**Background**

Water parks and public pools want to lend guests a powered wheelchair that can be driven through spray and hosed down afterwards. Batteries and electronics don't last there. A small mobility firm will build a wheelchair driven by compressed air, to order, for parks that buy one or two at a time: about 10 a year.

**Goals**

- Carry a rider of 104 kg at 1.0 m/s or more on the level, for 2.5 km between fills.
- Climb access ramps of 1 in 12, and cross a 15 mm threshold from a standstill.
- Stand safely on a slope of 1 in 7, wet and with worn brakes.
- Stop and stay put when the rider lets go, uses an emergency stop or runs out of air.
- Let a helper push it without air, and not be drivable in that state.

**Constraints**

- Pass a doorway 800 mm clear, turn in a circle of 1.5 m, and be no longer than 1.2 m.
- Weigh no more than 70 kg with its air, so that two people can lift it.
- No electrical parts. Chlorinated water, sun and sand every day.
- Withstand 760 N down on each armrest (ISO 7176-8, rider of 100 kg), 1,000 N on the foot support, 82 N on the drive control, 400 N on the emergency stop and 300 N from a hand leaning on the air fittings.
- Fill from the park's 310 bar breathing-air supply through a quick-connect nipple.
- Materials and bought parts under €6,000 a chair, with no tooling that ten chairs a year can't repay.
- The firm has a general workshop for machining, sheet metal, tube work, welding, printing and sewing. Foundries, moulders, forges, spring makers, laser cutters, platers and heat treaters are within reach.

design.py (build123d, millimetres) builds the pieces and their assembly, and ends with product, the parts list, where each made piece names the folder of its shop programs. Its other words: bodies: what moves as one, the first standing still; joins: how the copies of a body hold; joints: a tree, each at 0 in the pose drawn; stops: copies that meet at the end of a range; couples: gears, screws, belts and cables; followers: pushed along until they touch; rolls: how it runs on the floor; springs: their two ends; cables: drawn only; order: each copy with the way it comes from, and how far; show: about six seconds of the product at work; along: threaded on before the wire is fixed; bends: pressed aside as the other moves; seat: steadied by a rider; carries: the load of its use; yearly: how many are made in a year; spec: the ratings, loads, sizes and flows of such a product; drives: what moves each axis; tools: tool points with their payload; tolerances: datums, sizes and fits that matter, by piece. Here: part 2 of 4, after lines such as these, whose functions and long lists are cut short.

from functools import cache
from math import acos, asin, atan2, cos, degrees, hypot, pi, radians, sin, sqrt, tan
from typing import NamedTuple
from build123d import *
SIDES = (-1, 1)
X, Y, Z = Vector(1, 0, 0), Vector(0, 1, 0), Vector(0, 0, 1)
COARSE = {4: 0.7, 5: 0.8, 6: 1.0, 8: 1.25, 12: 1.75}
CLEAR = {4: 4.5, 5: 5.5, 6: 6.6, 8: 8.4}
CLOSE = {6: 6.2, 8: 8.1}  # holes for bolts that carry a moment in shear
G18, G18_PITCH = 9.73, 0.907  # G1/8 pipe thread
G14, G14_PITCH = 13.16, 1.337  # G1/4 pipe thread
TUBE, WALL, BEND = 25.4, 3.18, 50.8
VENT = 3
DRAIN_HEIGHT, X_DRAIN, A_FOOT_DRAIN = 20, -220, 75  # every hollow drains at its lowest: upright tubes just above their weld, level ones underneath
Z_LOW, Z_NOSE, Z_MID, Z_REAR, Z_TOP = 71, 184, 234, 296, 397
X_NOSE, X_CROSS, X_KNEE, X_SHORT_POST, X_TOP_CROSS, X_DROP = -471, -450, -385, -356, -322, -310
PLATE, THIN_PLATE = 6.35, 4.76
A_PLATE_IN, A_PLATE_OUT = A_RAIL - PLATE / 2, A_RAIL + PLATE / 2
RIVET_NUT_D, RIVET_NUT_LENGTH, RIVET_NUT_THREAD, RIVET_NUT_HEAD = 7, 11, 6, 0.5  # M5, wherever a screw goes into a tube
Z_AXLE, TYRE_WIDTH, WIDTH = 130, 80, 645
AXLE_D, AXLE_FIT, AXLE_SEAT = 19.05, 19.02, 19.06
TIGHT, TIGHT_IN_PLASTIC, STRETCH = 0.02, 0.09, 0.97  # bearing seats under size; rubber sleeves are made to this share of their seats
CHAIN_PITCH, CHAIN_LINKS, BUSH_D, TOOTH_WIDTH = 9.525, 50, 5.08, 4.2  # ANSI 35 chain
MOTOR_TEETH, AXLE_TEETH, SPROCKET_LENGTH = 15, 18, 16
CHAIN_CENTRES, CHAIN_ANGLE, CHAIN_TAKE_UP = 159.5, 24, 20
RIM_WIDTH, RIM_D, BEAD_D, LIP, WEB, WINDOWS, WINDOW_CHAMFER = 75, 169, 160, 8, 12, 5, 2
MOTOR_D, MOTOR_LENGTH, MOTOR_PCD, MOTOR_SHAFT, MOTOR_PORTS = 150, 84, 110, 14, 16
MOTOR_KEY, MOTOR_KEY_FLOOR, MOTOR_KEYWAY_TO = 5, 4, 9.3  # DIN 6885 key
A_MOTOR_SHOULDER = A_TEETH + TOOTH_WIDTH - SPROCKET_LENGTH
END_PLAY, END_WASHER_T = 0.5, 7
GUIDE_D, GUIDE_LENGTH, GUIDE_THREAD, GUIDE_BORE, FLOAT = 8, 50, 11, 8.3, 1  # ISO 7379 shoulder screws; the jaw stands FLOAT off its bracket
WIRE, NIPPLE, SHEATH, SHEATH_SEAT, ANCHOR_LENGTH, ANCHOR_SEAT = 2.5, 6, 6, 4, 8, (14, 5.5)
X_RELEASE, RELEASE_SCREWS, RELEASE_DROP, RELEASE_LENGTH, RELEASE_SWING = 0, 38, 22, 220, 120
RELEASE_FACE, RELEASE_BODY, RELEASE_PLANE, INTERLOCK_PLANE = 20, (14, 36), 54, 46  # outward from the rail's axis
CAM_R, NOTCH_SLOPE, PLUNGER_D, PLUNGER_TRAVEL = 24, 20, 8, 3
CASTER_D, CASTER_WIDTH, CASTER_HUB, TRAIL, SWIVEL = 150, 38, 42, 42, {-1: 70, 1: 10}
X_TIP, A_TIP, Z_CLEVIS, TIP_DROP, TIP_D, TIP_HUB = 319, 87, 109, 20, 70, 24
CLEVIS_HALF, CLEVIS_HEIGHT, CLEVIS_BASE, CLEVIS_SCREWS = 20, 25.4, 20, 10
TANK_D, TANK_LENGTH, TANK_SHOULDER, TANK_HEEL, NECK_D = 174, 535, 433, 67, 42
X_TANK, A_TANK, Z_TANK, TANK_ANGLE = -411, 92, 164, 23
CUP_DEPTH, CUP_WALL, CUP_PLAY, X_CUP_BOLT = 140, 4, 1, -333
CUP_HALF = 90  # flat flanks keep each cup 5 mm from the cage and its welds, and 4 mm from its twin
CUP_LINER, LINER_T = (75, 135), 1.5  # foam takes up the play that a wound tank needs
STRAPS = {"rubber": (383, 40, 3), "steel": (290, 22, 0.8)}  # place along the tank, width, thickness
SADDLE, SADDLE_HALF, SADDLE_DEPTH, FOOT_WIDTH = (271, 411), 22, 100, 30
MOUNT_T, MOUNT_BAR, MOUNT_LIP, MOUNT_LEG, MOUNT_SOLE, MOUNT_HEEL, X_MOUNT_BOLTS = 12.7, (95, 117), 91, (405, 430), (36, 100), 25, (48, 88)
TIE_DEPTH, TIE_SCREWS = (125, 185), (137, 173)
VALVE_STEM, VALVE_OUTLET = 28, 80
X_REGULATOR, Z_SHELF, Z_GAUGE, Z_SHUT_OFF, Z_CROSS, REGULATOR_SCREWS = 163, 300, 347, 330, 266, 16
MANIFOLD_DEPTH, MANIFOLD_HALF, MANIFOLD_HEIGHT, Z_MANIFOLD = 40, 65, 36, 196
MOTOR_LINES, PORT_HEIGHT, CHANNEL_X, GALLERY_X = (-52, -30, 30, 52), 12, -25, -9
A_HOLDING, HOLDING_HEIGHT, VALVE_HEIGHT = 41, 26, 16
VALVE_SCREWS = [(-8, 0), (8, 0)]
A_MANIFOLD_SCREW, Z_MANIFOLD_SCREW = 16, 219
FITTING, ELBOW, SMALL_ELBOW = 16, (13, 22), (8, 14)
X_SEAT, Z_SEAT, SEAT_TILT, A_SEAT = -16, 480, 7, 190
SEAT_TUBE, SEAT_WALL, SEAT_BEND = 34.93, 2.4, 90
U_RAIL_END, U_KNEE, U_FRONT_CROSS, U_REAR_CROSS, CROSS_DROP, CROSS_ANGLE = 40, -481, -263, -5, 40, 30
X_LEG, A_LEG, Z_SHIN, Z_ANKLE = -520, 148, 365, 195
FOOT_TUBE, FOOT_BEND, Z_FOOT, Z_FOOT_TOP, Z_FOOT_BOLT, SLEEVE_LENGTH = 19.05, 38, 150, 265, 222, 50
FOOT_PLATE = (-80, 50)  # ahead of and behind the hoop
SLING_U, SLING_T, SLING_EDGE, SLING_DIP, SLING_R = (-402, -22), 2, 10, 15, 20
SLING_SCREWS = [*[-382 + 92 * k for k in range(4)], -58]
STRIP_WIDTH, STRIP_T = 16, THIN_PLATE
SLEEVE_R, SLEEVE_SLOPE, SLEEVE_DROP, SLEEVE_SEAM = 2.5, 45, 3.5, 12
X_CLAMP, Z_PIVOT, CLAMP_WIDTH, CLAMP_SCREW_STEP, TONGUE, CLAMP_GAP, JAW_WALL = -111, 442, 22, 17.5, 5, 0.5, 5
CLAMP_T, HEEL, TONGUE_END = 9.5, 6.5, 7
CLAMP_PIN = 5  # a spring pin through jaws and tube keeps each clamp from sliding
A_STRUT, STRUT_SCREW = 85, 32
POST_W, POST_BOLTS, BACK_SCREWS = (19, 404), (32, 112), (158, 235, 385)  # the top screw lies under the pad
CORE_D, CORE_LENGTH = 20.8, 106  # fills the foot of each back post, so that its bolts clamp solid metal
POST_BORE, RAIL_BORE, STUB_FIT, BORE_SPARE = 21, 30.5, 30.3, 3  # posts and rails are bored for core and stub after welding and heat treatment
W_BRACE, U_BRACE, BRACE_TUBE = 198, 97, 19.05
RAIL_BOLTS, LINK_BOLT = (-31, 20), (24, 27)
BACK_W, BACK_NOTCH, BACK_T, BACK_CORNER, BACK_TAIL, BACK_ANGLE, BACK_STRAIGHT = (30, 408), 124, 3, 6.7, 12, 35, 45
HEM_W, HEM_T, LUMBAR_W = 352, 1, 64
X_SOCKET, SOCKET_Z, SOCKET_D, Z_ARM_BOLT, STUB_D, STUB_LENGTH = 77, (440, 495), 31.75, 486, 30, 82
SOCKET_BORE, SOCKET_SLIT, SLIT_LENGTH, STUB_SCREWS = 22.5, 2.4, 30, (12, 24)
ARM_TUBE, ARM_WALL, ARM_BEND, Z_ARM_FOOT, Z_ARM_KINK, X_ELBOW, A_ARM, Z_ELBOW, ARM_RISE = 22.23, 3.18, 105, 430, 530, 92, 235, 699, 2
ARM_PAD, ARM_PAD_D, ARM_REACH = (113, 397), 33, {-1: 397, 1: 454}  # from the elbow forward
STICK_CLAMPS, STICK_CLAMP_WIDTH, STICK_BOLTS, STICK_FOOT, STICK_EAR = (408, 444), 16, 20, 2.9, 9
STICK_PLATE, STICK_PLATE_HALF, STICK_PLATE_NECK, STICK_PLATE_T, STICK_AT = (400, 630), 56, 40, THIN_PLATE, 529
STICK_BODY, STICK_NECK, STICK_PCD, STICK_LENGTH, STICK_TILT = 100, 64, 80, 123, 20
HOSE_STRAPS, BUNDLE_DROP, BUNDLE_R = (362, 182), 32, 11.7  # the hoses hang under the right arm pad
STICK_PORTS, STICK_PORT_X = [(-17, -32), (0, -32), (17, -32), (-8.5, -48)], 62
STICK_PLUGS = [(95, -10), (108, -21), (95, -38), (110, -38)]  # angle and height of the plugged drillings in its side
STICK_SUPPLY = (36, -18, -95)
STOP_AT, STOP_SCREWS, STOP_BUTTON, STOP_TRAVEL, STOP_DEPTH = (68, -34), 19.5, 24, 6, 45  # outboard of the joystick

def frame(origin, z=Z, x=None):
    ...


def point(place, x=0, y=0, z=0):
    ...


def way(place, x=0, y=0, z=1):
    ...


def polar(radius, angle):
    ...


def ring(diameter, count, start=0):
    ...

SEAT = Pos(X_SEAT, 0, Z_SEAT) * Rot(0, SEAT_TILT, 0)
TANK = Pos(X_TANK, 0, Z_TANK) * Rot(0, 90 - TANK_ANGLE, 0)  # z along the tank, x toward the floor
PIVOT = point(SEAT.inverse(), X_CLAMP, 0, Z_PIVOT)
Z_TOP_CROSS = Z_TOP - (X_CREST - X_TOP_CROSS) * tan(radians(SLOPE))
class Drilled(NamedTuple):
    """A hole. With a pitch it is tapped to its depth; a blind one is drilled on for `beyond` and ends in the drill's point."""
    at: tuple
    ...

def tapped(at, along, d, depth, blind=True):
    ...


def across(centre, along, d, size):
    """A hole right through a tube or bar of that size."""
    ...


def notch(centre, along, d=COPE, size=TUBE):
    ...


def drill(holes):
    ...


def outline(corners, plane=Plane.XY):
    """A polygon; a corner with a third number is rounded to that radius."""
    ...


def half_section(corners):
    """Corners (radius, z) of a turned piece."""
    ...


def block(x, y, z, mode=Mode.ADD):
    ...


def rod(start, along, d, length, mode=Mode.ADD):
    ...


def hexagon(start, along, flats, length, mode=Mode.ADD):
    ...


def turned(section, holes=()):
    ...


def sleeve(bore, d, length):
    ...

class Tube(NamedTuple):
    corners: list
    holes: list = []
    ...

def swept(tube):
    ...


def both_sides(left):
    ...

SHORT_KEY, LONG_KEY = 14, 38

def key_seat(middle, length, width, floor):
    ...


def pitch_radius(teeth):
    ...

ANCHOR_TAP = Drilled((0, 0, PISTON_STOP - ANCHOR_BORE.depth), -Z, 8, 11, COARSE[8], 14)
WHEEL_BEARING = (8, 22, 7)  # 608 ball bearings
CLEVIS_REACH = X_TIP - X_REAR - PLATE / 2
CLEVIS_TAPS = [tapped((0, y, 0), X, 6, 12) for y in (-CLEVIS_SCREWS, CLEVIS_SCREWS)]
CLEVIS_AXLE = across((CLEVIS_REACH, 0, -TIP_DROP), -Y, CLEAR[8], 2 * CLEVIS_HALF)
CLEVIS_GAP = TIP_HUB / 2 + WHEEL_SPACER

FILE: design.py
CLEVIS_SLOT = [(x, y * CLEVIS_GAP, 7) for x, y in ((CLEVIS_BASE, -1), (CLEVIS_REACH + 22, -1), (CLEVIS_REACH + 22, 1), (CLEVIS_BASE, 1))]


def make_tip_clevis():
    half, end = CLEVIS_HEIGHT / 2, CLEVIS_REACH + CLEVIS_HEIGHT / 2
    with BuildPart() as clevis:
        extrude(outline([(0, -half), (15, -half, 10), (CLEVIS_REACH - half, -half - TIP_DROP, 10), (end, -half - TIP_DROP, 10),
                         (end, half - TIP_DROP, 10), (CLEVIS_BASE, half, 10), (0, half)], Plane.XZ), CLEVIS_HALF, both=True)
        extrude(outline(CLEVIS_SLOT), 2 * CLEVIS_HEIGHT, both=True, mode=Mode.SUBTRACT)
        drill([*CLEVIS_TAPS, CLEVIS_AXLE])
    return clevis.part


# Tank mounts: a printed cup on each tank rail takes the heel, and a metal bracket with a printed saddle carries the shoulder
FLOOR = TANK.inverse()
Z_FOOT_SOLE, Z_INSERT, INSERT_D, INSERT_LENGTH = Z_LOW + 7, Z_LOW + TUBE / 2, 8, 12.7  # the hole of an M6 heat-set insert
INSERT_TAP = Drilled((0, 0, 0), -Z, 6, INSERT_LENGTH, COARSE[6])


def seat_on_rail(x):
    with Locations(FLOOR):
        block((x - 100, x + 100), (-50, 50), (Z_FOOT_SOLE - 100, Z_FOOT_SOLE), Mode.SUBTRACT)
        rod((x - 100, 0, Z_LOW), X, TUBE, 200, Mode.SUBTRACT)
        rod((x, 0, Z_LOW), Z, INSERT_D, TUBE / 2 + INSERT_LENGTH + 1.5, Mode.SUBTRACT)


def make_tank_cup():
    inner = TANK_D / 2 + CUP_PLAY
    outer = inner + CUP_WALL
    with BuildPart() as cup:
        revolve(half_section([(0, -CUP_WALL), (outer, -CUP_WALL, TANK_HEEL + CUP_WALL), (outer, CUP_DEPTH), (0, CUP_DEPTH)]), Axis.Z)
        block((-outer, outer), (-CUP_HALF, CUP_HALF), (-CUP_WALL, CUP_DEPTH), Mode.INTERSECT)
        with Locations(FLOOR):
            block((X_CUP_BOLT - 35, X_CUP_BOLT + 35), (-FOOT_WIDTH / 2, FOOT_WIDTH / 2), (Z_LOW, Z_TANK))
        seat_on_rail(X_CUP_BOLT)
        revolve(half_section([(0, 0), (inner, 0, TANK_HEEL), (inner, CUP_DEPTH - 3), (inner + 0.8, CUP_DEPTH), (0, CUP_DEPTH)]), Axis.Z, mode=Mode.SUBTRACT)
    return cup.part


def make_cup_liner():
    with BuildPart() as liner:
        with Locations((0, 0, CUP_LINER[0])):
            add(turned(sleeve(TANK_D + 2 * (CUP_PLAY - LINER_T), TANK_D + 2 * CUP_PLAY, CUP_LINER[1] - CUP_LINER[0])))
    return liner.part


def make_tank_saddle():
    with BuildPart() as saddle:
        block((TANK_D / 2 - 10, SADDLE_DEPTH), (-SADDLE_HALF, SADDLE_HALF), SADDLE)
        block((MOUNT_BAR[0], SADDLE_DEPTH), (-MOUNT_T / 2 - 0.25, MOUNT_T / 2 + 0.25), SADDLE, Mode.SUBTRACT)
        rod((0, 0, 0), Z, TANK_D, TANK_LENGTH, Mode.SUBTRACT)
    return saddle.part


def by_tank(below, along, *radius):
    """A corner in the chair's x and z."""
    place = point(TANK, below, 0, along)
    return place.X, place.Z, *radius


def down_leg(along, z):
    """How far below the tank's axis the bracket's leg comes down to z."""
    return (point(TANK, z=along).Z - z) / cos(radians(TANK_ANGLE))


MOUNT_TAPS = [tapped((x, Z_INSERT, MOUNT_T / 2), Y, 6, 17) for x in X_MOUNT_BOLTS] + \
             [tapped((*by_tank(below, MOUNT_LEG[1]), MOUNT_T / 2), -Vector(polar(1, TANK_ANGLE)), 6, 14) for below in TIE_SCREWS]


def make_tank_bracket():
    """Drawn in the chair's x and z. Two lips keep the saddle in place."""
    (top, under), (front, back), (toe, heel), z = MOUNT_BAR, MOUNT_LEG, MOUNT_SOLE, Z_INSERT + MOUNT_HEEL
    start, end, nose = SADDLE[0] - 0.5, SADDLE[1] + 0.5, SADDLE[0] - 10
    with BuildPart() as bracket:
        extrude(outline([by_tank(under, nose, 5), by_tank(under, front, 2), by_tank(down_leg(front, z), front, 5), (toe, z, 3), (toe, Z_INSERT), (heel, Z_INSERT), (heel, z, 5),
                         by_tank(down_leg(back, z), back, 8), by_tank(MOUNT_LIP, back, 5), by_tank(MOUNT_LIP, end), by_tank(top, end), by_tank(top, start),
                         by_tank(MOUNT_LIP, start), by_tank(MOUNT_LIP, nose, 3)]), MOUNT_T)
        drill(MOUNT_TAPS)
    return bracket.part


TIE_HOLES = [(below, side * A_TANK) for side in SIDES for below in TIE_SCREWS]


def make_bracket_tie():
    with BuildPart() as tie:
        with BuildSketch():
            with Locations((sum(TIE_DEPTH) / 2, 0)):
                RectangleRounded(TIE_DEPTH[1] - TIE_DEPTH[0], 2 * A_TANK + 20, 6)
            with Locations(*TIE_HOLES):
                Circle(CLEAR[6] / 2, mode=Mode.SUBTRACT)
        extrude(amount=THIN_PLATE)
    return tie.part


# The manifold: supply from its end to the joystick and up into each side's stack of brake valve and holding valve; four lines from the joystick up into those stacks
def port(at, along, reach):
    return Drilled(at, along, G18, 8, G18_PITCH, reach - 8)


VALVE_TAPS = [(CHANNEL_X + x, side * A_HOLDING + y) for side in SIDES for x, y in VALVE_SCREWS]
MANIFOLD_HOLES = {
    "top": [Drilled((CHANNEL_X, y, MANIFOLD_HEIGHT), -Z, 5.5, MANIFOLD_HEIGHT - PORT_HEIGHT - 1, beyond=1) for y in MOTOR_LINES] +
           [Drilled((GALLERY_X, side * A_HOLDING, MANIFOLD_HEIGHT), -Z, 3, 20, beyond=1) for side in SIDES] + [tapped((x, y, MANIFOLD_HEIGHT), -Z, 4, 11) for x, y in VALVE_TAPS],
    "front": [port((-MANIFOLD_DEPTH, y, PORT_HEIGHT), X, MANIFOLD_DEPTH + (CHANNEL_X + 3 if y else GALLERY_X - 2)) for y in (*MOTOR_LINES, 0)],
    "right": [port((GALLERY_X, MANIFOLD_HALF, PORT_HEIGHT), -Y, MANIFOLD_HALF + 1)],
    "left": [port((GALLERY_X, -MANIFOLD_HALF, PORT_HEIGHT), Y, MANIFOLD_HALF + 1)],
    "back": [tapped((0, side * A_MANIFOLD_SCREW, Z_MANIFOLD_SCREW - Z_MANIFOLD), -X, 6, 11) for side in SIDES]}


def make_manifold():
    with BuildPart() as manifold:
        block((-MANIFOLD_DEPTH, 0), (-MANIFOLD_HALF, MANIFOLD_HALF), (0, MANIFOLD_HEIGHT))
        for holes in MANIFOLD_HOLES.values():
            drill(holes)
    return manifold.part


# The seat
def seat_rail(side):
    y = side * A_SEAT
    holes = [Drilled(point(SEAT, u, y, SEAT_TUBE / 2), -way(SEAT), RIVET_NUT_D, 5) for u in SLING_SCREWS]
    holes += [across(point(SEAT, u, y), Y, CLOSE[6], SEAT_TUBE) for u in RAIL_BOLTS]
    holes += [across(point(SEAT, PIVOT.X, y), Y, CLAMP_PIN, SEAT_TUBE), across((X_LEG, side * A_LEG, Z_FOOT_BOLT), Y, CLEAR[6], SEAT_TUBE)]
    return Tube([point(SEAT, U_RAIL_END, y), point(SEAT, U_KNEE, y), (X_LEG, side * A_LEG, Z_SHIN), (X_LEG, side * A_LEG, Z_ANKLE)], holes, SEAT_TUBE, SEAT_WALL, SEAT_BEND,
                [Drilled(point(SEAT, U_RAIL_END, y), way(SEAT, -1, 0, 0), RAIL_BORE, STUB_LENGTH + BORE_SPARE)])


def armrest_frame(side):
    """At the elbow, x forward along the pad."""
    return Pos(X_ELBOW, side * A_ARM, Z_ELBOW) * Rot(0, ARM_RISE, 0) * Rot(0, 0, 180)


def armrest(side):
    """Chrome-moly tube: a transfer puts 760 N on the end of the pad, which is 340 MPa at the socket."""
    y, arm = side * A_SEAT, armrest_frame(side)
    return Tube([(X_SOCKET, y, Z_ARM_FOOT), (X_SOCKET, y, Z_ARM_KINK), point(arm), point(arm, ARM_REACH[side])],
                [across((X_SOCKET, y, Z_ARM_BOLT), Y, CLOSE[8], ARM_TUBE)], ARM_TUBE, ARM_WALL, ARM_BEND)


SEAT_COPE, SEAT_EAR = 35, 11
CROSS_END = polar(SEAT_EAR, CROSS_ANGLE)
SEAT_RAILS, ARMRESTS = {side: seat_rail(side) for side in SIDES}, {side: armrest(side) for side in SIDES}
# Both cross tubes drop, so that the rider meets only the sling.
SEAT_CROSS = Tube(both_sides([(0, CROSS_END[0] - A_SEAT, -CROSS_END[1]), (0, CROSS_DROP / tan(radians(CROSS_ANGLE)) - A_SEAT, -CROSS_DROP)]),
                  [*[notch((0, side * A_SEAT, 0), X, SEAT_COPE) for side in SIDES], Drilled((0, 0, -CROSS_DROP - TUBE / 2), Z, VENT, TUBE / 2)], wall=SEAT_WALL)
FOOTREST = Tube(both_sides([(0, -A_LEG, Z_FOOT_TOP), (0, -A_LEG, Z_FOOT)]),
                [*[across((0, side * A_LEG, Z_FOOT_BOLT), Y * -side, CLEAR[6], FOOT_TUBE) for side in SIDES],
                 *[Drilled((0, side * A_FOOT_DRAIN, Z_FOOT - FOOT_TUBE / 2), Z, VENT, FOOT_TUBE / 2) for side in SIDES]], FOOT_TUBE, SEAT_WALL, FOOT_BEND)
BACK_POST = Tube([(0, 0, w) for w in POST_W], [*[across((0, 0, w), Y, CLOSE[6], TUBE) for w in POST_BOLTS],
                                                *[Drilled((0, TUBE / 2, w), -Y, RIVET_NUT_D, 5) for w in BACK_SCREWS]],
                 wall=SEAT_WALL, bores=[Drilled((0, 0, POST_W[0]), Z, POST_BORE, CORE_LENGTH + BORE_SPARE)])
BACK_BRACE = Tube(both_sides([(7.5, -A_SEAT, 0), (U_BRACE, -A_SEAT, 0)]),
                  [*[notch((0, side * A_SEAT, 0), Z, size=BRACE_TUBE) for side in SIDES], Drilled((U_BRACE, 0, -BRACE_TUBE / 2), Z, VENT, BRACE_TUBE / 2)], BRACE_TUBE, SEAT_WALL)


def make_seat_rail_left():
    return swept(SEAT_RAILS[-1])


def make_seat_rail_right():
    return swept(SEAT_RAILS[1])


def make_seat_front_cross():
    return swept(SEAT_CROSS)


def make_seat_rear_cross():
    return swept(SEAT_CROSS)


def make_footrest():
    return swept(FOOTREST)


def make_foot_plate():
    """Welded on the straight of the hoop; the cage's cross tubes stand behind the heels."""
    middle = sum(FOOT_PLATE) / 2
    with BuildPart() as plate:
        with BuildSketch():
            with Locations((middle, 0)):
                RectangleRounded(FOOT_PLATE[1] - FOOT_PLATE[0], 2 * (A_LEG - FOOT_BEND), 20)
            with Locations((-50, 0), (28, 0)):
                with GridLocations(0, 40, 1, 5):
                    Circle(6.5, mode=Mode.SUBTRACT)
        extrude(amount=THIN_PLATE)
    return plate.part


def make_back_post():
    return swept(BACK_POST)


def make_back_brace():
    return swept(BACK_BRACE)


def make_armrest_left():
    return swept(ARMRESTS[-1])


def make_armrest_right():
    return swept(ARMRESTS[1])


CORE_SECTION = [(0, 0), (CORE_D / 2 - 0.5, 0), (CORE_D / 2, 0.5), (CORE_D / 2, CORE_LENGTH - 1), (CORE_D / 2 - 1, CORE_LENGTH), (0, CORE_LENGTH)]
CORE_HOLES = [across((0, 0, w - POST_W[0]), Y, CLOSE[6], CORE_D) for w in POST_BOLTS]


def make_post_core():
    return turned(CORE_SECTION, CORE_HOLES)


FOOT_SLEEVE_SECTION = [(9.75, -4), (17.5, -4), (17.5, 0), (STUB_D / 2 - 0.1, 0), (STUB_D / 2 - 0.1, SLEEVE_LENGTH - 1), (STUB_D / 2 - 1.1, SLEEVE_LENGTH), (9.75, SLEEVE_LENGTH)]
FOOT_SLEEVE_HOLES = [across((0, 0, Z_FOOT_BOLT - Z_ANKLE), Y, CLEAR[6], STUB_D)]


def make_footrest_sleeve():
    return turned(FOOT_SLEEVE_SECTION, FOOT_SLEEVE_HOLES)


def clamp_section(d, wrap, bolt, end, tongue=None):
    """Half of a split clamp: a jaw that reaches `wrap` past the tube's middle, and a body along y.
    The halves touch only from the heel on, beyond the bolt, which so draws the jaws onto the tube."""
    outer, heel = d / 2 + JAW_WALL, bolt + HEEL
    back = [(CLAMP_T, heel), (tongue, heel, 2.5), (tongue, end)] if tongue else [(CLAMP_T, end)]
    with BuildSketch() as section:
        Circle(outer)
        add(outline([(0, 0), (CLAMP_T, 0), *back, (0, end)]))
        fillet(section.vertices().sort_by_distance((CLAMP_T, outer, 0))[0], 5)
        Circle(d / 2, mode=Mode.SUBTRACT)
        add(outline([(CLAMP_GAP, -wrap), (d, -wrap), (d, end), (0, end), (0, heel), (CLAMP_GAP, heel - 3)]), mode=Mode.INTERSECT)
    return section.sketch


def clamp_half(section, holes):
    with BuildPart() as half:
        extrude(section, CLAMP_WIDTH / 2, both=True)
        drill(holes)
    return half.part


def clamp_holes(places, thicknesses):
    return [Drilled((thickness, y, 0), -X, CLEAR[6], thickness) for y, thickness in zip(places, thicknesses)]


STRUT_LINE = point(SEAT, U_FRONT_CROSS, 0, -CROSS_DROP) - Vector(X_TOP_CROSS, 0, Z_TOP_CROSS)
RAIL_CLAMP_BOLTS = (Z_PIVOT - Z_TOP - CLAMP_SCREW_STEP, Z_PIVOT - Z_TOP)
SEAT_CLAMP_BOLTS = (-PIVOT.Z - CLAMP_SCREW_STEP, -PIVOT.Z)
STRUT_BOLTS = (STRUT_SCREW, STRUT_LINE.length - STRUT_SCREW)
RAIL_CLAMP_HOLES, SEAT_CLAMP_HOLES = (clamp_holes(bolts, (CLAMP_T, TONGUE)) for bolts in (RAIL_CLAMP_BOLTS, SEAT_CLAMP_BOLTS))
STRUT_HOLES = clamp_holes(STRUT_BOLTS, (CLAMP_T, CLAMP_T))
RAIL_PIN_HOLE, SEAT_PIN_HOLE = (Drilled((d / 2 + JAW_WALL, 0, 0), -X, CLAMP_PIN, JAW_WALL + 1) for d in (TUBE, SEAT_TUBE))


def make_rail_clamp():
    return clamp_half(clamp_section(TUBE, 9, RAIL_CLAMP_BOLTS[0], RAIL_CLAMP_BOLTS[1] + TONGUE_END, TONGUE), [*RAIL_CLAMP_HOLES, RAIL_PIN_HOLE])


def make_seat_clamp():
    return clamp_half(clamp_section(SEAT_TUBE, 11, SEAT_CLAMP_BOLTS[0], SEAT_CLAMP_BOLTS[1] + TONGUE_END, TONGUE), [*SEAT_CLAMP_HOLES, SEAT_PIN_HOLE])


def make_seat_strut():
    middle = STRUT_LINE.length / 2
    with BuildSketch() as section:
        add(clamp_section(TUBE, 9, STRUT_SCREW, middle))
        mirror(about=Plane((0, middle, 0), z_dir=Y))
    return clamp_half(section.sketch, STRUT_HOLES)


def cloth_section(start, heading, run, thickness, plane):
    """A band of cloth. Its right face runs from start by straights (length) and bends (degrees to the left, that face's radius)."""
    at, along, faces = Vector(start), Vector(polar(1, heading)), []
    with BuildSketch(plane) as band:
        with BuildLine():
            Line(at, at + along.rotate(Axis.Z, 90) * thickness)
            for step in run:
                left = along.rotate(Axis.Z, 90)
                if isinstance(step, tuple):
                    angle, radius = step
                    centre = at + left * (radius if angle > 0 else -radius)
                    for edge in (at, at + left * thickness):
                        ThreePointArc(*[centre + (edge - centre).rotate(Axis.Z, angle * f) for f in (0, 0.5, 1)])
                    at, along = centre + (at - centre).rotate(Axis.Z, angle), along.rotate(Axis.Z, angle)
                else:
                    for edge in (at, at + left * thickness):
                        Line(edge, edge + along * step)
                    at += along * step
            Line(at, at + along.rotate(Axis.Z, 90) * thickness)
        make_face()
    return band.sketch


SLING_SAG_R = (A_SEAT - SLING_EDGE - 5 * cos(radians(SLING_DIP))) / sin(radians(SLING_DIP)) - SLING_R
SLING_SAG = (SLING_R + SLING_SAG_R) * (1 - cos(radians(SLING_DIP))) + 5 * sin(radians(SLING_DIP))
# Each edge passes under its strip, folds back over it and is sewn down as a sleeve: the strip bears the pull along its whole length.
SLING_SIDE = [5, (-SLING_DIP, SLING_R), SLING_EDGE + STRIP_WIDTH / 2, (180, STRIP_T / 2 + SLING_T), STRIP_WIDTH,
              (SLEEVE_SLOPE, SLEEVE_R + SLING_T), SLEEVE_DROP, (SLING_DIP - SLEEVE_SLOPE, SLEEVE_R), SLEEVE_SEAM]


def make_seat_sling():
    with BuildPart() as sling:
        extrude(cloth_section((0, -SLING_SAG), 0, [(SLING_DIP, SLING_SAG_R), *SLING_SIDE], SLING_T, Plane.YZ.offset(SLING_U[0])), SLING_U[1] - SLING_U[0], dir=X)
        drill([Drilled((u, A_SEAT, 0), Z, CLEAR[5], 2 * SLING_T + STRIP_T) for u in SLING_SCREWS])
        mirror(about=Plane.XZ)
    return sling.part


def make_sling_strip():
    with BuildPart() as strip:
        with BuildSketch():
            with Locations((sum(SLING_U) / 2, 0)):
                RectangleRounded(SLING_U[1] - SLING_U[0], STRIP_WIDTH, 4)
            with Locations(*[(u, 0) for u in SLING_SCREWS]):
                Circle(CLEAR[5] / 2, mode=Mode.SUBTRACT)
        extrude(amount=STRIP_T)
    return strip.part


# The backrest starts outside the left post, passes round its front and bellies out behind
BACK_LEAVE = Vector(polar(TUBE / 2, 180 - BACK_ANGLE)) - Y * A_SEAT
BACK_BELLY = BACK_LEAVE + Vector(polar(BACK_STRAIGHT, 90 - BACK_ANGLE))
BACK_R = -BACK_BELLY.Y / sin(radians(BACK_ANGLE))
BACK_WRAP = [BACK_TAIL + TUBE / 2 - BACK_CORNER, (-90, BACK_CORNER), TUBE / 2 - BACK_CORNER, (-BACK_ANGLE, TUBE / 2), BACK_STRAIGHT]
BACK_RUN = [*BACK_WRAP, (2 * BACK_ANGLE, BACK_R), *reversed(BACK_WRAP)]
BACK_EDGE = 8  # straight cloth left beside the belly below the wraps


def back_section(w):
    return cloth_section((BACK_TAIL, -A_SEAT - TUBE / 2), 180, BACK_RUN, BACK_T, Plane.XY.offset(w))


def make_backrest():
    skirt = BACK_BELLY - Vector(polar(BACK_EDGE, 90 - BACK_ANGLE))
    with BuildPart() as back:
        extrude(back_section(BACK_NOTCH), BACK_W[1] - BACK_NOTCH, dir=Z)
        extrude(cloth_section(skirt, 90 - BACK_ANGLE, [BACK_EDGE, (2 * BACK_ANGLE, BACK_R), BACK_EDGE], BACK_T, Plane.XY.offset(BACK_W[0])), BACK_NOTCH - BACK_W[0], dir=Z)
        drill([Drilled((0, side * (A_SEAT + TUBE / 2), w), Y * side, CLEAR[5], BACK_T) for w in BACK_SCREWS for side in SIDES])
    return back.part


HEM_RUN = [BACK_EDGE, (2 * BACK_ANGLE, BACK_R + HEM_T), BACK_EDGE]
HEM_START = BACK_BELLY - Vector(polar(BACK_EDGE, 90 - BACK_ANGLE)) + Vector(polar(HEM_T, -BACK_ANGLE))


def make_back_hem():
    with BuildPart() as hem:
        extrude(cloth_section(HEM_START, 90 - BACK_ANGLE, HEM_RUN, HEM_T, Plane.XY.offset(HEM_W)), BACK_W[1] - HEM_W, dir=Z)
    return hem.part


PLATE_HEAD, SPARE_HOLES = [(32, 60, 30), (7, 124, 8), (-8, 124, 8), (-19, 54, 30)], [(0, 62), (14, 55)]
HINGE_HOLES = [Drilled((u, w, THIN_PLATE), -Z, CLOSE[6], THIN_PLATE) for u, w in [*[(u, 0) for u in RAIL_BOLTS], *[(0, w) for w in POST_BOLTS]]]


def make_back_plate():
    """Packs the post out to the hinge plate."""
    with BuildPart() as plate:
        with BuildSketch():
            add(outline([(-11, 19, 8), (36, 19, 8), *PLATE_HEAD]))
            with Locations(*[(0, w) for w in POST_BOLTS], LINK_BOLT):
                Circle(CLEAR[6] / 2, mode=Mode.SUBTRACT)
            with Locations(*SPARE_HOLES):
                Circle(2.5, mode=Mode.SUBTRACT)
        extrude(amount=THIN_PLATE)
    return plate.part


def make_hinge_plate():
    """One plate from both rail bolts up to both post bolts carries the back's moment."""
    # The back is bolted at one angle, with no latch to fold it
    with BuildPart() as plate:
        with BuildSketch():
            add(outline([(-46, 0, 10), (8, -70, 10), (36, -8, 30), (36, 19, 30), *PLATE_HEAD, (-14, 30, 8)]))
            add(outline([(-21, -16, 3), (4, -42, 5), (20, -16, 3)]), mode=Mode.SUBTRACT)
            with Locations((-8, 0)):
                SlotOverall(22, 13, mode=Mode.SUBTRACT)
            with Locations(LINK_BOLT):
                Circle(CLEAR[6] / 2, mode=Mode.SUBTRACT)
            with Locations(*SPARE_HOLES, (7, -48)):
                Circle(2.5, mode=Mode.SUBTRACT)
        extrude(amount=THIN_PLATE)
        drill(HINGE_HOLES)
    return plate.part


SOCKET_REACH = (X_SOCKET - X_SEAT) / cos(radians(SEAT_TILT)) - U_RAIL_END
STUB_SECTION = [(0, -STUB_LENGTH), (STUB_FIT / 2 - 1, -STUB_LENGTH), (STUB_FIT / 2, 1 - STUB_LENGTH), (STUB_FIT / 2, 0), (17, 0), (17, 4), (STUB_D / 2, 6), (STUB_D / 2, 46), (0, 46)]
STUB_TAPS = [tapped((0, -STUB_D / 2, z), Y, 5, STUB_D, blind=False) for z in STUB_SCREWS]
STUB_HOLES = [*[across((0, 0, u - U_RAIL_END), Y, CLOSE[6], STUB_FIT) for u in RAIL_BOLTS], *STUB_TAPS]
STUB_NOTCH = notch((0, 0, SOCKET_REACH), X.rotate(Axis.Y, -SEAT_TILT), 32)
SOCKET_LENGTH = SOCKET_Z[1] - SOCKET_Z[0]
SOCKET_SECTION = [(SOCKET_BORE / 2, 0), (SOCKET_D / 2 - 1, 0), (SOCKET_D / 2, 1), (SOCKET_D / 2, SOCKET_LENGTH),
                  (SOCKET_BORE / 2 + 0.5, SOCKET_LENGTH), (SOCKET_BORE / 2, SOCKET_LENGTH - 0.5)]
SOCKET_HOLES = [across((0, 0, Z_ARM_BOLT - SOCKET_Z[0]), Y, CLOSE[8], SOCKET_D)]


def make_socket_stub():
    return turned(STUB_SECTION, [*STUB_HOLES, STUB_NOTCH])


def make_arm_socket():
    """Slit at the back, so that its close-fitting bolt also draws it shut on the armrest."""
    with BuildPart() as socket:
        revolve(half_section(SOCKET_SECTION), Axis.Z)
        drill(SOCKET_HOLES)
        with BuildSketch(Plane((0, 0, SOCKET_LENGTH), x_dir=Z, z_dir=X)):
            SlotCenterToCenter(2 * SLIT_LENGTH, SOCKET_SLIT)
        extrude(amount=SOCKET_D, mode=Mode.SUBTRACT)
    return socket.part


# The bolts hold the lower clamps to the tapped plate; the upper clamps stand 1 mm off it, and the nuts draw them onto the tube.
STICK_CLAMP_HOLES = [Drilled((x, STICK_FOOT + STICK_EAR, 0), -Y, CLEAR[4], STICK_EAR) for x in (-STICK_BOLTS, STICK_BOLTS)]
STICK_PLATE_TAPS = [tapped((x, side * STICK_BOLTS, 0), Z, 4, STICK_PLATE_T, blind=False) for x in STICK_CLAMPS for side in SIDES]


def make_joystick_clamp():
    foot, ear, end = STICK_FOOT, STICK_FOOT + STICK_EAR, STICK_BOLTS + 7
    with BuildPart() as clamp:
        with BuildSketch():
            add(outline([(-end, foot), (end, foot), (end, ear, 2), (12, ear, 5), (8, 17, 5), (-8, 17, 5), (-12, ear, 5), (-end, ear, 2)]))
            Circle(ARM_TUBE / 2, mode=Mode.SUBTRACT)
        extrude(amount=STICK_CLAMP_WIDTH / 2, both=True)
        drill(STICK_CLAMP_HOLES)
    return clamp.part


def make_joystick_plate():
    """Full width from the front clamp on: 760 N is 175 MPa there if it bears on the joystick and 330 MPa if on the stop button; 7075 yields at 480."""
    (start, end), half, neck, slot = STICK_PLATE, STICK_PLATE_HALF, STICK_PLATE_NECK, ARM_TUBE / 2 + 0.5
    with BuildPart() as plate:
        with BuildSketch():
            left = [(ARM_REACH[1] + 5, -slot, 3), (start, -slot), (start, -neck, 4), (start + 30, -half, 15), (end, -half, 15)]
            add(outline(left + [(x, -y, *r) for x, y, *r in reversed(left)]))
            with Locations((STICK_AT, 0)):
                Circle(STICK_NECK / 2 + 0.3, mode=Mode.SUBTRACT)
                with Locations(*ring(STICK_PCD, 4, 45)):
                    Circle(CLEAR[4] / 2, mode=Mode.SUBTRACT)
            with Locations((end - 22, 0)):
                Circle(8, mode=Mode.SUBTRACT)
            with Locations((STICK_AT + STOP_AT[0], STOP_AT[1])):
                Circle(STOP_BUTTON / 2 + 0.3, mode=Mode.SUBTRACT)
                with Locations((-STOP_SCREWS, 0), (STOP_SCREWS, 0)):
                    Circle(CLEAR[4] / 2, mode=Mode.SUBTRACT)
        extrude(amount=STICK_PLATE_T)
        drill(STICK_PLATE_TAPS)
    return plate.part


# Standard parts
KEY_SIZE = {4: 2.5, 5: 3, 6: 4, 8: 5}


def shank(d, length):
    return [(0, -length), (d / 2 - 0.5, -length), (d / 2, 0.5 - length)]


def screw(section, top, flats, depth):
    with BuildPart() as piece:
        revolve(half_section(section), Axis.Z)
        hexagon((0, 0, top), -Z, flats, depth, Mode.SUBTRACT)
    return piece.part


@cache
def make_cap_screw(d, length):
    r = {4: 7, 5: 8.5, 6: 10}[d] / 2
    return screw([*shank(d, length), (d / 2, 0), (r, 0), (r, 0.9 * d), (r - 0.1 * d, d), (0, d)], d, d - 1, 0.55 * d)


@cache
def make_button_screw(d, length):
    r, high = {4: 7.6, 5: 9.5, 6: 10.5, 8: 14}[d] / 2, 0.55 * d
    return screw([*shank(d, length), (d / 2, 0), (r, 0), (r, 0.15 * high), (0.8 * r, 0.65 * high, 0.6 * d), (0.48 * r, high), (0, high)], high, KEY_SIZE[d], 0.35 * d)


@cache
def make_countersunk_screw(d, length):
    return screw([*shank(d, length), (d / 2, -0.62 * d), (1.12 * d, 0), (0, 0)], 0, KEY_SIZE[d], 0.38 * d)


@cache
def make_lock_nut(d):
    flats, body, high = {4: (7, 3.2, 5), 6: (10, 5.2, 7), 8: (13, 6.8, 9.2), 12: (18, 10.8, 14.4)}[d]
    with BuildPart() as nut:
        hexagon((0, 0, 0), Z, flats, body)
        revolve(half_section([(0, body), (0.47 * flats, body), (0.4 * flats, high), (0, high)]), Axis.Z)
        rod((0, 0, 0), Z, d, high, Mode.SUBTRACT)
    return nut.part

RIVET_NUT_TAP = Drilled((0, 0, RIVET_NUT_THREAD - RIVET_NUT_LENGTH), -Z, 5, RIVET_NUT_THREAD, COARSE[5])


def make_rivet_nut():
    # Without the bulge that setting raises inside the tube
    r, thread = RIVET_NUT_D / 2, RIVET_NUT_TAP.at[2]
    return turned([(2.5, -RIVET_NUT_LENGTH), (r, -RIVET_NUT_LENGTH), (r, 0), (4, 0), (4, RIVET_NUT_HEAD), (2.9, RIVET_NUT_HEAD), (2.9, thread), (2.5, thread)])


def make_shoulder_screw(length):
    r = GUIDE_D / 2 - 0.015
    return screw([*shank(6, GUIDE_THREAD), (3, 0), (r - 0.3, 0), (r, 0.3), (r, length), (6.5, length), (6.5, length + 5), (6, length + 5.5), (0, length + 5.5)], length + 5.5, 4, 3.3)


def make_cable_anchor():
    r = WIRE / 2 + 0.25
    return screw([(r, -ANCHOR_LENGTH), *shank(ANCHOR_TAP.d, ANCHOR_LENGTH)[1:], (ANCHOR_TAP.d / 2, 0), (6.5, 0), (6.5, 4.5), (6, 5), (r, 5)], 5, 5, 3.8)


def make_spring_pin(length):
    r = CLAMP_PIN / 2 + 0.02
    return turned([(1.5, -length / 2), (r - 0.4, -length / 2), (r, 1 - length / 2), (r, length / 2 - 1), (r - 0.4, length / 2), (1.5, length / 2)])


def make_inner_ring(bore, outside, width):
    return turned(sleeve(bore, bore + 0.32 * (outside - bore) if bore < AXLE_D else 28, width))


def make_outer_ring(bore, outside, width):
    return turned(sleeve(bore + 0.36 * (outside - bore) if bore < AXLE_D else 28.6, outside, width))


def make_key(width, length):
    with BuildPart() as key:
        with BuildSketch():
            SlotOverall(length, width)
        extrude(amount=width)
    return key.part


def make_o_ring(bore, cord):
    with BuildPart() as seal:
        Torus((bore + cord) / 2, cord / 2)
    return seal.part


# Bought units
MOTOR_TAPS = [Drilled((x, y, 0), -Z, 6, 14, COARSE[6]) for x, y in ring(MOTOR_PCD, 4)] + [Drilled((x, 0, -MOTOR_LENGTH), Z, G18, 8, G18_PITCH) for x in (-MOTOR_PORTS, MOTOR_PORTS)]
SHAFT_SHOULDER = A_MOTOR_SHOULDER - A_PLATE_IN
SHAFT_END = SHAFT_SHOULDER + SPROCKET_LENGTH - END_PLAY
SHAFT_TAP = Drilled((0, 0, SHAFT_END), -Z, 5, 12, COARSE[5])


def make_air_motor():
    r, back = MOTOR_D / 2, 4 - MOTOR_LENGTH
    return turned([(0, -MOTOR_LENGTH), (30, -MOTOR_LENGTH), (30, back), (r, back, 5), (r, back + 14), (r - 1, back + 14), (r - 1, back + 16), (r, back + 16),
                   (r, 0, 2), (13, 0), (13, 3), (9.05, 3), (9.05, -30), (0, -30)], MOTOR_TAPS)


def make_air_motor_shaft():
    r = MOTOR_SHAFT / 2 - 0.015
    with BuildPart() as shaft:
        revolve(half_section([(0, -29.9), (9, -29.9), (9, SHAFT_SHOULDER), (r, SHAFT_SHOULDER), (r, SHAFT_END - 0.5), (r - 0.5, SHAFT_END), (0, SHAFT_END)]), Axis.Z)
        key_seat(SHAFT_SHOULDER + SPROCKET_LENGTH / 2, SHORT_KEY, MOTOR_KEY, MOTOR_KEY_FLOOR)
        drill([SHAFT_TAP])
    return shaft.part


def chain_pins():
    """Pin centres once round, from the far side of the axle sprocket."""
    big, small = pitch_radius(AXLE_TEETH), pitch_radius(MOTOR_TEETH)
    leave = 90 - degrees(asin((big - small) / CHAIN_CENTRES))
    on_big, on_small, half = (180 - leave) * AXLE_TEETH / 360, leave * MOTOR_TEETH / 360, CHAIN_LINKS // 2
    start, end = Vector(polar(big, leave)), Vector(polar(small, leave)) + X * CHAIN_CENTRES
    pins = []
    for k in range(half + 1):
        if k <= on_big:
            pins.append(Vector(polar(big, 180 - 360 * k / AXLE_TEETH)))
        elif half - k <= on_small:
            pins.append(Vector(polar(small, 360 * (half - k) / MOTOR_TEETH)) + X * CHAIN_CENTRES)
        else:
            pins.append(start + (end - start) * ((k - on_big) / (half - on_big - on_small)))
    return pins + [Vector(p.X, -p.Y) for p in pins[-2:0:-1]]


def make_chain():
    pins = chain_pins()
    links = [frame((a + b) / 2, Z, b - a) for a, b in zip(pins, pins[1:] + pins[:1])]
    with BuildSketch() as plate:
        SlotCenterToCenter(CHAIN_PITCH, 8.4)
        with Locations((0, -8), (0, 8)):
            Circle(5, mode=Mode.SUBTRACT)
    with BuildPart() as chain:
        for some, near in ((links[::2], 2.4), (links[1::2], 3.75)):
            with BuildSketch(Plane.XY.offset(near), Plane.XY.offset(-near - 1.25)):
                with Locations(*some):
                    add(plate.sketch)
            extrude(amount=1.25)
        with Locations(*pins):
            Cylinder(BUSH_D / 2, 11.6)
    return chain.part


def make_tyre():
    r, half, rim, blocks = Z_AXLE, TYRE_WIDTH / 2, RIM_WIDTH / 2, 30
    wall = [(STRETCH * BEAD_D / 2, rim - LIP), (STRETCH * RIM_D / 2, rim - LIP), (STRETCH * RIM_D / 2, rim - 2), (RIM_D / 2, rim - 1.5), (96, half, 20), (108, half), (r - 7, half - 5, 14), (r, 12, 40)]
    with BuildPart() as tyre:
        revolve(half_section([(x, -z, *f) for x, z, *f in wall] + wall[::-1]), Axis.Z)
        for z in (-8, 8):
            revolve(half_section([(r - 3, z - 1.5), (r + 1, z - 1.5), (r + 1, z + 1.5), (r - 3, z + 1.5)]), Axis.Z, mode=Mode.SUBTRACT)
        grooves = [Rot(0, 0, 3 * side) * Pos(x, y, side * z) * Rot(0, -side * lean, 0) * Rot(side * slant, 0, 0)
                   for side in SIDES for x, y, z, lean, slant in ((r + 0.5, 0, 17, 14, 35), (r - 6, -11, 31.5, 42, 15))]
        with PolarLocations(0, blocks):
            with Locations(*grooves):
                Box(9, 4, 19, mode=Mode.SUBTRACT)
    return tyre.part


def wheel_bore(hub):
    """Seats for two 608 bearings."""
    half, seat = hub / 2, (WHEEL_BEARING[1] - TIGHT_IN_PLASTIC) / 2
    return [(seat, half), (seat, half - WHEEL_BEARING[2]), (9, half - WHEEL_BEARING[2]), (9, WHEEL_BEARING[2] - half), (seat, WHEEL_BEARING[2] - half), (seat, -half)]


def make_caster_hub():
    half, rim = CASTER_HUB / 2, CASTER_WIDTH / 2 - 3
    face = [(16, half), (16, 8), (43, 4), (45, rim), (49, rim)]
    with BuildPart() as hub:
        revolve(half_section(wheel_bore(CASTER_HUB) + [(r, -z) for r, z in face] + face[::-1]), Axis.Z)
        with PolarLocations(30, 6):
            Box(31, 4, 2 * rim - 6)
    return hub.part


def make_caster_tyre():
    r, half = CASTER_D / 2, CASTER_WIDTH / 2
    wall = [(49, half - 3), (54, half, 6), (r - 4, half - 1, 12), (r, 4, 10)]
    return turned([(x, -z, *f) for x, z, *f in wall] + wall[::-1])


def make_tip_hub():
    face = [(14, TIP_HUB / 2), (16, TIP_HUB / 2 - 2)]
    return turned(wheel_bore(TIP_HUB) + [(x, -z) for x, z in face] + face[::-1])


def make_tip_tyre():
    r, half = TIP_D / 2, TIP_HUB / 2
    wall = [(16, half - 2), (20, half), (r - 5, half - 1, 9), (r, 2, 3)]
    return turned([(x, -z, *f) for x, z, *f in wall] + wall[::-1])


NECK_THREAD = Drilled((0, 0, TANK_LENGTH), -Z, 18, 24, 1.5)  # M18 x 1.5


def make_tank():
    def envelope(inset, top):
        r, neck = TANK_D / 2 - inset, NECK_D / 2 if not inset else NECK_THREAD.d / 2
        with BuildSketch(Plane.XZ) as section:
            with BuildLine():
                FilletPolyline((0, inset), (r, inset), (r, TANK_SHOULDER), radius=TANK_HEEL - inset)
                dome = TangentArc((r, TANK_SHOULDER), (neck, TANK_SHOULDER + sqrt(r * r - neck * neck)), tangent=(0, 1))
                Polyline(dome @ 1, (neck, top), (0, top), (0, inset))
            make_face()
        return section.sketch

    with BuildPart() as tank:
        revolve(envelope(0, TANK_LENGTH), Axis.Z)
        revolve(envelope(8, TANK_LENGTH), Axis.Z, mode=Mode.SUBTRACT)
    return tank.part


def tank_loop(grow):
    """The line of a strap round the tank and under the bracket's bar, grown by so much."""
    r, corner = TANK_D / 2, Vector(MOUNT_BAR[1], MOUNT_T / 2)
    angle = degrees(atan2(corner.Y, corner.X) + acos(r / corner.length))
    with BuildSketch() as loop:
        with BuildLine():
            arc = ThreePointArc(*[polar(r, a) for a in (angle, 180, -angle)])
            Polyline(arc @ 0, corner, (corner.X, -corner.Y), arc @ 1)
        make_face()
        if grow:
            offset(amount=grow)
    return loop.sketch


def make_tank_strap(kind):
    _, width, thickness = STRAPS[kind]
    with BuildPart() as strap:
        extrude(tank_loop(thickness), width / 2, both=True)
        block((-TANK_D / 2 - 8, -TANK_D / 2), (-12, 12), (-7, 7))  # its buckle or worm
        extrude(tank_loop(0), width, both=True, mode=Mode.SUBTRACT)
    return strap.part


KNOB_AT, TANK_GAUGE_AT = (-15, 0, 50), (-8, -34, VALVE_STEM - 4)


def make_tank_valve():
    with BuildPart() as valve:
        rod((0, 0, 0), -Z, NECK_THREAD.d, 18)
        hexagon((0, 0, 0), Z, 30, 14)
        rod((0, 0, 0), Z, 22, VALVE_STEM)
        rod((26, 0, VALVE_STEM), -X, 25, 66)
        hexagon((-40, 0, VALVE_STEM), -X, 20, 9)  # burst disc
        rod((-49, 0, VALVE_STEM), -X, 15, 13)
        hexagon((26, 0, VALVE_STEM), X, 15, 14)
        rod((40, 0, VALVE_STEM), X, 11, VALVE_OUTLET - 40)
        rod(KNOB_AT, -Z, 20, KNOB_AT[2] - VALVE_STEM)
        rod(KNOB_AT, Z, 8, 20)
        rod(TANK_GAUGE_AT, Y, 12, 30)
        rod(TANK_GAUGE_AT, -Y, 44, 16)
        rod(Vector(TANK_GAUGE_AT) - Y * 14, -Y, 38, 2, Mode.SUBTRACT)
        with Locations(TANK_GAUGE_AT):
            block((-15, 3), (-15, -14), (-1, 1))  # the gauge's hand
        rod((VALVE_OUTLET, 0, VALVE_STEM), -X, 7, 12, Mode.SUBTRACT)
    return valve.part


def knob(section, flutes, at, d, start):
    with BuildPart() as piece:
        revolve(half_section(section), Axis.Z)
        with PolarLocations(at, flutes):
            rod((0, 0, start), Z, d, 50, Mode.SUBTRACT)
    return piece.part


def make_valve_knob():
    return knob([(0, 20), (4, 20), (4, 0), (16, 0), (23, 8, 8), (23, 26, 20), (13, 44, 3), (7, 44), (7, 38), (0, 38)], 14, 22, 5, 20)


REGULATOR_TAPS = [Drilled((0, 0, 0), Z, G14, 12, G14_PITCH), *[Drilled((x, 0, 0), Z, 4, 9, COARSE[4]) for x in (-REGULATOR_SCREWS, REGULATOR_SCREWS)],
                  Drilled((22, 0, Z_GAUGE - Z_SHELF), -X, G18, 9, G18_PITCH), Drilled((0, 22, Z_SHUT_OFF - Z_SHELF), -Y, G18, 9, G18_PITCH)]
REGULATOR_BODY, REGULATOR_BONNET = 57, 78
RING_THREAD = Drilled((0, 0, 0), Z, 34, 9, 1.5)  # the bonnet's ring nut, M34 x 1.5


def make_regulator():
    return turned([(0, 0), (22, 0), (22, REGULATOR_BODY), (17, REGULATOR_BODY), (17, 69), (13, 70), (13, REGULATOR_BONNET),
                   (4, REGULATOR_BONNET), (4, REGULATOR_BONNET + 20), (0, REGULATOR_BONNET + 20)], REGULATOR_TAPS)


def make_regulator_ring():
    return turned([(17, 0), (27, 0), (27, 9, 3), (17, 9)])


def make_regulator_knob():
    return knob([(0, 20), (4, 20), (4, 0), (26, 0, 2), (26, 38, 5), (0, 38)], 10, 31, 14, 0)


def spigot(d, length=6):
    rod((0, 0, 0), -Z, d, length)


def make_pressure_gauge():
    with BuildPart() as gauge:
        spigot(G18)
        hexagon((0, 0, 0), Z, 14, 28)
        rod((0, 0, 28), Z, 50, 23)
        rod((0, 0, 49), Z, 44, 2, Mode.SUBTRACT)
        block((-3, 17), (-1, 1), (49, 50))
    return gauge.part


SHUT_OFF_OUTLET = (22, 0, 30)


def make_shut_off():
    with BuildPart() as valve:
        spigot(G18)
        hexagon((0, 0, 0), Z, 14, 12)
        block((-10, 10), (-10, 10), (12, 42))
        rod(SHUT_OFF_OUTLET, -X, 14, 14)
        rod(SHUT_OFF_OUTLET, -X, 8, 10, Mode.SUBTRACT)
        rod((0, 0, 42), Z, 14, 5)
        block((-3, 3), (-11, 11), (47, 54))
    return valve.part


CROSS_STEM, CROSS_ARM = Z_SHELF - Z_CROSS, 30
CROSS_TAP = Drilled((12, 0, -CROSS_STEM), -X, G14, 11, G14_PITCH)


def make_fill_cross():
    with BuildPart() as cross:
        rod((0, 0, 0), Z, G14, 10)
        rod((0, 0, 0), -Z, 16, CROSS_STEM)
        block((-12, 12), (-12, 12), (-CROSS_STEM - 11, -CROSS_STEM + 11))
        hexagon((0, -CROSS_ARM, -CROSS_STEM), Y, 15, 2 * CROSS_ARM)
        drill([CROSS_TAP, *[Drilled((0, side * CROSS_ARM, -CROSS_STEM), Y * -side, 7, 10) for side in SIDES]])
    return cross.part


def make_charge_port():
    with BuildPart() as nipple:
        spigot(G14, 9)
        hexagon((0, 0, 0), Z, 17, 14)
        revolve(half_section([(0, 14), (7, 14), (7, 58), (4, 58), (4, 68), (5.5, 69), (5.5, 73), (4, 74), (4, 80), (0, 80)]), Axis.Z)
        rod((0, 0, -9), Z, 4, 89, Mode.SUBTRACT)
    return nipple.part


def make_fitting():
    with BuildPart() as fitting:
        spigot(G18)
        hexagon((0, 0, 0), Z, 13, 8)
        rod((0, 0, 8), Z, 13, FITTING - 8)
        rod((0, 0, -6), Z, 5.5, FITTING, Mode.SUBTRACT)
        rod((0, 0, FITTING), -Z, 8, 10, Mode.SUBTRACT)
    return fitting.part


def make_blanking_plug():
    return screw([*shank(G18, 6), (G18 / 2, 0), (7, 0), (7, 2.5), (6.5, 3), (0, 3)], 3, 5, 5)


def make_elbow(thread, hose, size):
    (high, leg), body = size, hose + 5
    with BuildPart() as elbow:
        spigot(thread, 6 if hose > 4 else 4)
        hexagon((0, 0, 0), Z, body - 1 + (hose > 4), 3)
        block((-body / 2 + 1, body / 2 - 1), (-body / 2 + 1, body / 2 - 1), (3, high + body / 2 - 1))
        rod((0, 0, high), X, body - 2.5, 7)
        rod((7, 0, high), X, body, leg - 7)
        rod((0, 0, -6), Z, 0.6 * hose, high + 6, Mode.SUBTRACT)
        rod((-1, 0, high), X, 0.65 * hose, leg, Mode.SUBTRACT)
        rod((leg, 0, high), -X, hose, 6, Mode.SUBTRACT)
    return elbow.part


def make_brake_elbow():
    """The throttle's screw stands opposite the thread."""
    plain, top = make_elbow(5, 4, SMALL_ELBOW), SMALL_ELBOW[0] + 3
    with BuildPart() as elbow:
        add(plain)
        rod((0, 0, top), Z, 6, 6)
        block((-3, 3), (-0.5, 0.5), (top + 5, top + 6), Mode.SUBTRACT)
    return elbow.part


VALVE_MOUTH, HOLDING_OUTLETS = -21, [y - A_HOLDING for y in MOTOR_LINES[2:]]


def manifold_valve(height, mouths, hose):
    with BuildPart() as valve:
        block((-13, 21), (-20, 20), (0, height))
        for y in mouths:
            rod((VALVE_MOUTH, y, height / 2), X, hose + 5, 8)
            rod((VALVE_MOUTH, y, height / 2), X, hose, 8, Mode.SUBTRACT)
        drill([Drilled((x, y, 0), Z, CLEAR[4], height) for x, y in VALVE_SCREWS])
    return valve.part


def make_holding_valve():
    return manifold_valve(HOLDING_HEIGHT, HOLDING_OUTLETS, 8)


def make_brake_valve():
    return manifold_valve(VALVE_HEIGHT, [0], 4)


RELEASE_CABLES = [(50, y, -52) for y in (20, 30)]
PLUNGER_DROP = CAM_R + PLUNGER_D / 2 - PLUNGER_TRAVEL  # from the lever's pivot to the centre of the plunger's ball
INTERLOCK_SCREWS, INTERLOCK_PORTS, INTERLOCK_WIDTH = [(-8, -9), (-8, -33)], [(22, 0, -13), (22, 0, -29)], 2 * (INTERLOCK_PLANE - RELEASE_BODY[1])
INTERLOCK_TAPS = [Drilled((x, RELEASE_BODY[1], z - RELEASE_DROP - PLUNGER_DROP), -Y, 4, 13, COARSE[4]) for x, z in INTERLOCK_SCREWS]


def make_freewheel_base():
    """Its origin lies on the axis of the upper rail, above the lever's pivot."""
    inner, outer = RELEASE_BODY
    nose = RELEASE_CABLES[0][0]
    with BuildPart() as base:
        block((-RELEASE_SCREWS - 8, RELEASE_SCREWS + 8), (6, RELEASE_FACE), (-10, 10))
        extrude(outline([(-26, 6, 20), (-26, -40, 15), (-14, -52, 10), (-14, -88, 4), (4, -88, 4), (4, -60, 8), (nose, -60, 3), (nose, -43, 3), (26, -30, 10), (26, 6, 20)],
                        Plane.XZ.offset(-inner)), outer - inner, dir=Y)
        rod((-60, 0, 0), X, TUBE, 120, Mode.SUBTRACT)
        drill([*[Drilled((side * RELEASE_SCREWS, 0, 0), Y, d, depth) for side in SIDES for d, depth in ((CLEAR[5], RELEASE_FACE), (9, TUBE / 2 + 1))],
               Drilled((0, outer, -RELEASE_DROP), -Y, 12.1, 20), *[Drilled(at, -X, SHEATH + 0.2, 10) for at in RELEASE_CABLES], *INTERLOCK_TAPS])
    return base.part


def make_freewheel_lever():
    """The plunger lies in the cam's notch only while the lever is right down."""
    face, apex = RELEASE_BODY[1] + 1, PLUNGER_DROP - PLUNGER_D / 2 / cos(radians(NOTCH_SLOPE))
    wide, deep = polar(15, NOTCH_SLOPE)
    with BuildPart() as lever:
        with BuildSketch(Plane.XZ.offset(-face)):
            Circle(CAM_R)
            add(outline([(0, -apex), (-wide, -apex - deep), (wide, -apex - deep)]), mode=Mode.SUBTRACT)
        extrude(amount=RELEASE_PLANE + 4 - face, dir=Y)
        rod((0, face, 0), -Y, 12, 20)
        block((100 - RELEASE_LENGTH, 0), (RELEASE_PLANE - 4, RELEASE_PLANE + 4), (-7, 7))
        rod((-RELEASE_LENGTH, RELEASE_PLANE, 0), X, 18, 100)
        fillet(lever.edges().sort_by(Axis.X)[0], 5)
    return lever.part


def make_interlock_valve():
    half = INTERLOCK_WIDTH / 2
    with BuildPart() as valve:
        block((-13, 13), (-half, half), (-40, -2))
        for at in INTERLOCK_PORTS:
            rod(at, -X, 13, 10)
            rod(at, -X, 8, 9, Mode.SUBTRACT)
        drill([Drilled((0, 0, 0), -Z, PLUNGER_D + 0.1, 16 + PLUNGER_TRAVEL + 1), *[across((x, 0, z), Y, CLEAR[4], INTERLOCK_WIDTH) for x, z in INTERLOCK_SCREWS]])
    return valve.part


def make_interlock_plunger():
    with BuildPart() as plunger:
        rod((0, 0, 0), -Z, PLUNGER_D, 16)
        Sphere(PLUNGER_D / 2)
    return plunger.part


STOP_TAPS = [Drilled((side * STOP_SCREWS, 0, -STICK_PLATE_T), -Z, 4, 9, COARSE[4]) for side in SIDES]
STOP_WAY, TO_STOP = Vector(-1, -1).normalized(), Vector(STOP_AT).normalized()
STOP_INLET, STOP_OUTLET = Vector(-10, 0, -30) + STOP_WAY * 22, (0, 0, -STOP_DEPTH - 8)


def make_stop_valve():
    with BuildPart() as valve:
        with BuildSketch(Plane.XY.offset(-STOP_DEPTH)):
            SlotOverall(50, 26)
        extrude(amount=STOP_DEPTH - STICK_PLATE_T)
        for at, along in ((STOP_INLET, -STOP_WAY), (STOP_OUTLET, Z)):
            rod(at, along, 13, 12)
            rod(at, along, 8, 8, Mode.SUBTRACT)
        rod((0, 0, 0), -Z, 10.1, 18 + STOP_TRAVEL, Mode.SUBTRACT)
        drill(STOP_TAPS)
    return valve.part


def make_stop_button():
    r = STOP_BUTTON / 2
    return turned([(0, -18), (5, -18), (5, 8), (r, 8), (r, 16, 5), (0, 18)])


STICK_TAPS = [Drilled((x, y, -STICK_PLATE_T), -Z, 4, 9, COARSE[4]) for x, y in ring(STICK_PCD, 4, 45)]


def make_joystick_body():
    r, under = STICK_BODY / 2, -STICK_PLATE_T
    with BuildPart() as body:
        revolve(half_section([(0, -90), (r, -90, 4), (r, -62), (r - 1, -62), (r - 1, -60), (r, -60), (r, under), (STICK_NECK / 2, under), (STICK_NECK / 2, 12),
                              (16, 12), (8, 2), (0, 2)]), Axis.Z)
        Sphere(12.05, mode=Mode.SUBTRACT)
        for at, along in [*[((-STICK_PORT_X, *spot), X) for spot in STICK_PORTS], (STICK_SUPPLY, -TO_STOP)]:
            rod(at, along, 13, 20)
            rod(at, along, 8, 10, Mode.SUBTRACT)
        for angle, z in STICK_PLUGS:
            rod((*polar(r - 2, angle), z), Vector(polar(1, angle)), 4, 3, Mode.SUBTRACT)
        drill(STICK_TAPS)
    return body.part


def make_joystick_lever():
    with BuildPart() as lever:
        rod((0, 0, 0), Z, 12, STICK_LENGTH)
        Sphere(12)
        with Locations((0, 0, STICK_LENGTH)):
            Sphere(16)
    return lever.part


def make_joystick_boot():
    skin = [(52, 0), (52, 12), (47, 16), (53, 22), (53, 26), (46, 30), (52, 35), (52, 39), (42, 43), (47, 47), (47, 50), (31, 54), (37, 58), (37, 61), (12, 64), (6, 64)]
    lining = [(6, 60), (26, 58), (26, 52), (38, 46), (38, 41), (43, 36), (42, 29), (44, 22), (43, 14), (46, 9), (STRETCH * STICK_NECK / 2, 9), (STRETCH * STICK_NECK / 2, 5), (48, 5), (48, 0)]
    return turned(skin + lining)


def make_arm_pad():
    length, r = ARM_PAD[1] - ARM_PAD[0], ARM_PAD_D / 2
    return turned([(STRETCH * ARM_TUBE / 2, 0), (r, 0, 2), (r, length, 5), (STRETCH * ARM_TUBE / 2, length)])


def strap_loop(grow):
    """The line of a strap round the arm pad and the hoses below it, grown by so much."""
    angle = degrees(acos((ARM_PAD_D / 2 - BUNDLE_R) / BUNDLE_DROP))
    big = [Vector(polar(ARM_PAD_D / 2 + grow, a)) for a in (angle, 180, -angle)]
    small = [Vector(polar(BUNDLE_R + grow, a)) + X * BUNDLE_DROP for a in (angle, 0, -angle)]
    with BuildSketch() as loop:
        with BuildLine():
            ThreePointArc(*big)
            ThreePointArc(*small)
            Line(big[0], small[0])
            Line(big[2], small[2])
        make_face()
    return loop.sketch


def make_hose_strap():
    with BuildPart() as strap:
        for grow, mode in ((1.2, Mode.ADD), (0, Mode.SUBTRACT)):
            extrude(strap_loop(grow), 6, both=True, mode=mode)
    return strap.part


def make_tube_plug(tube, wall):
    r = (tube / 2 - wall) / STRETCH
    return turned([(0, -12), (r, -12), (r, 0), (tube / 2, 0), (tube / 2 - 1, 4, 3), (0, 4)])
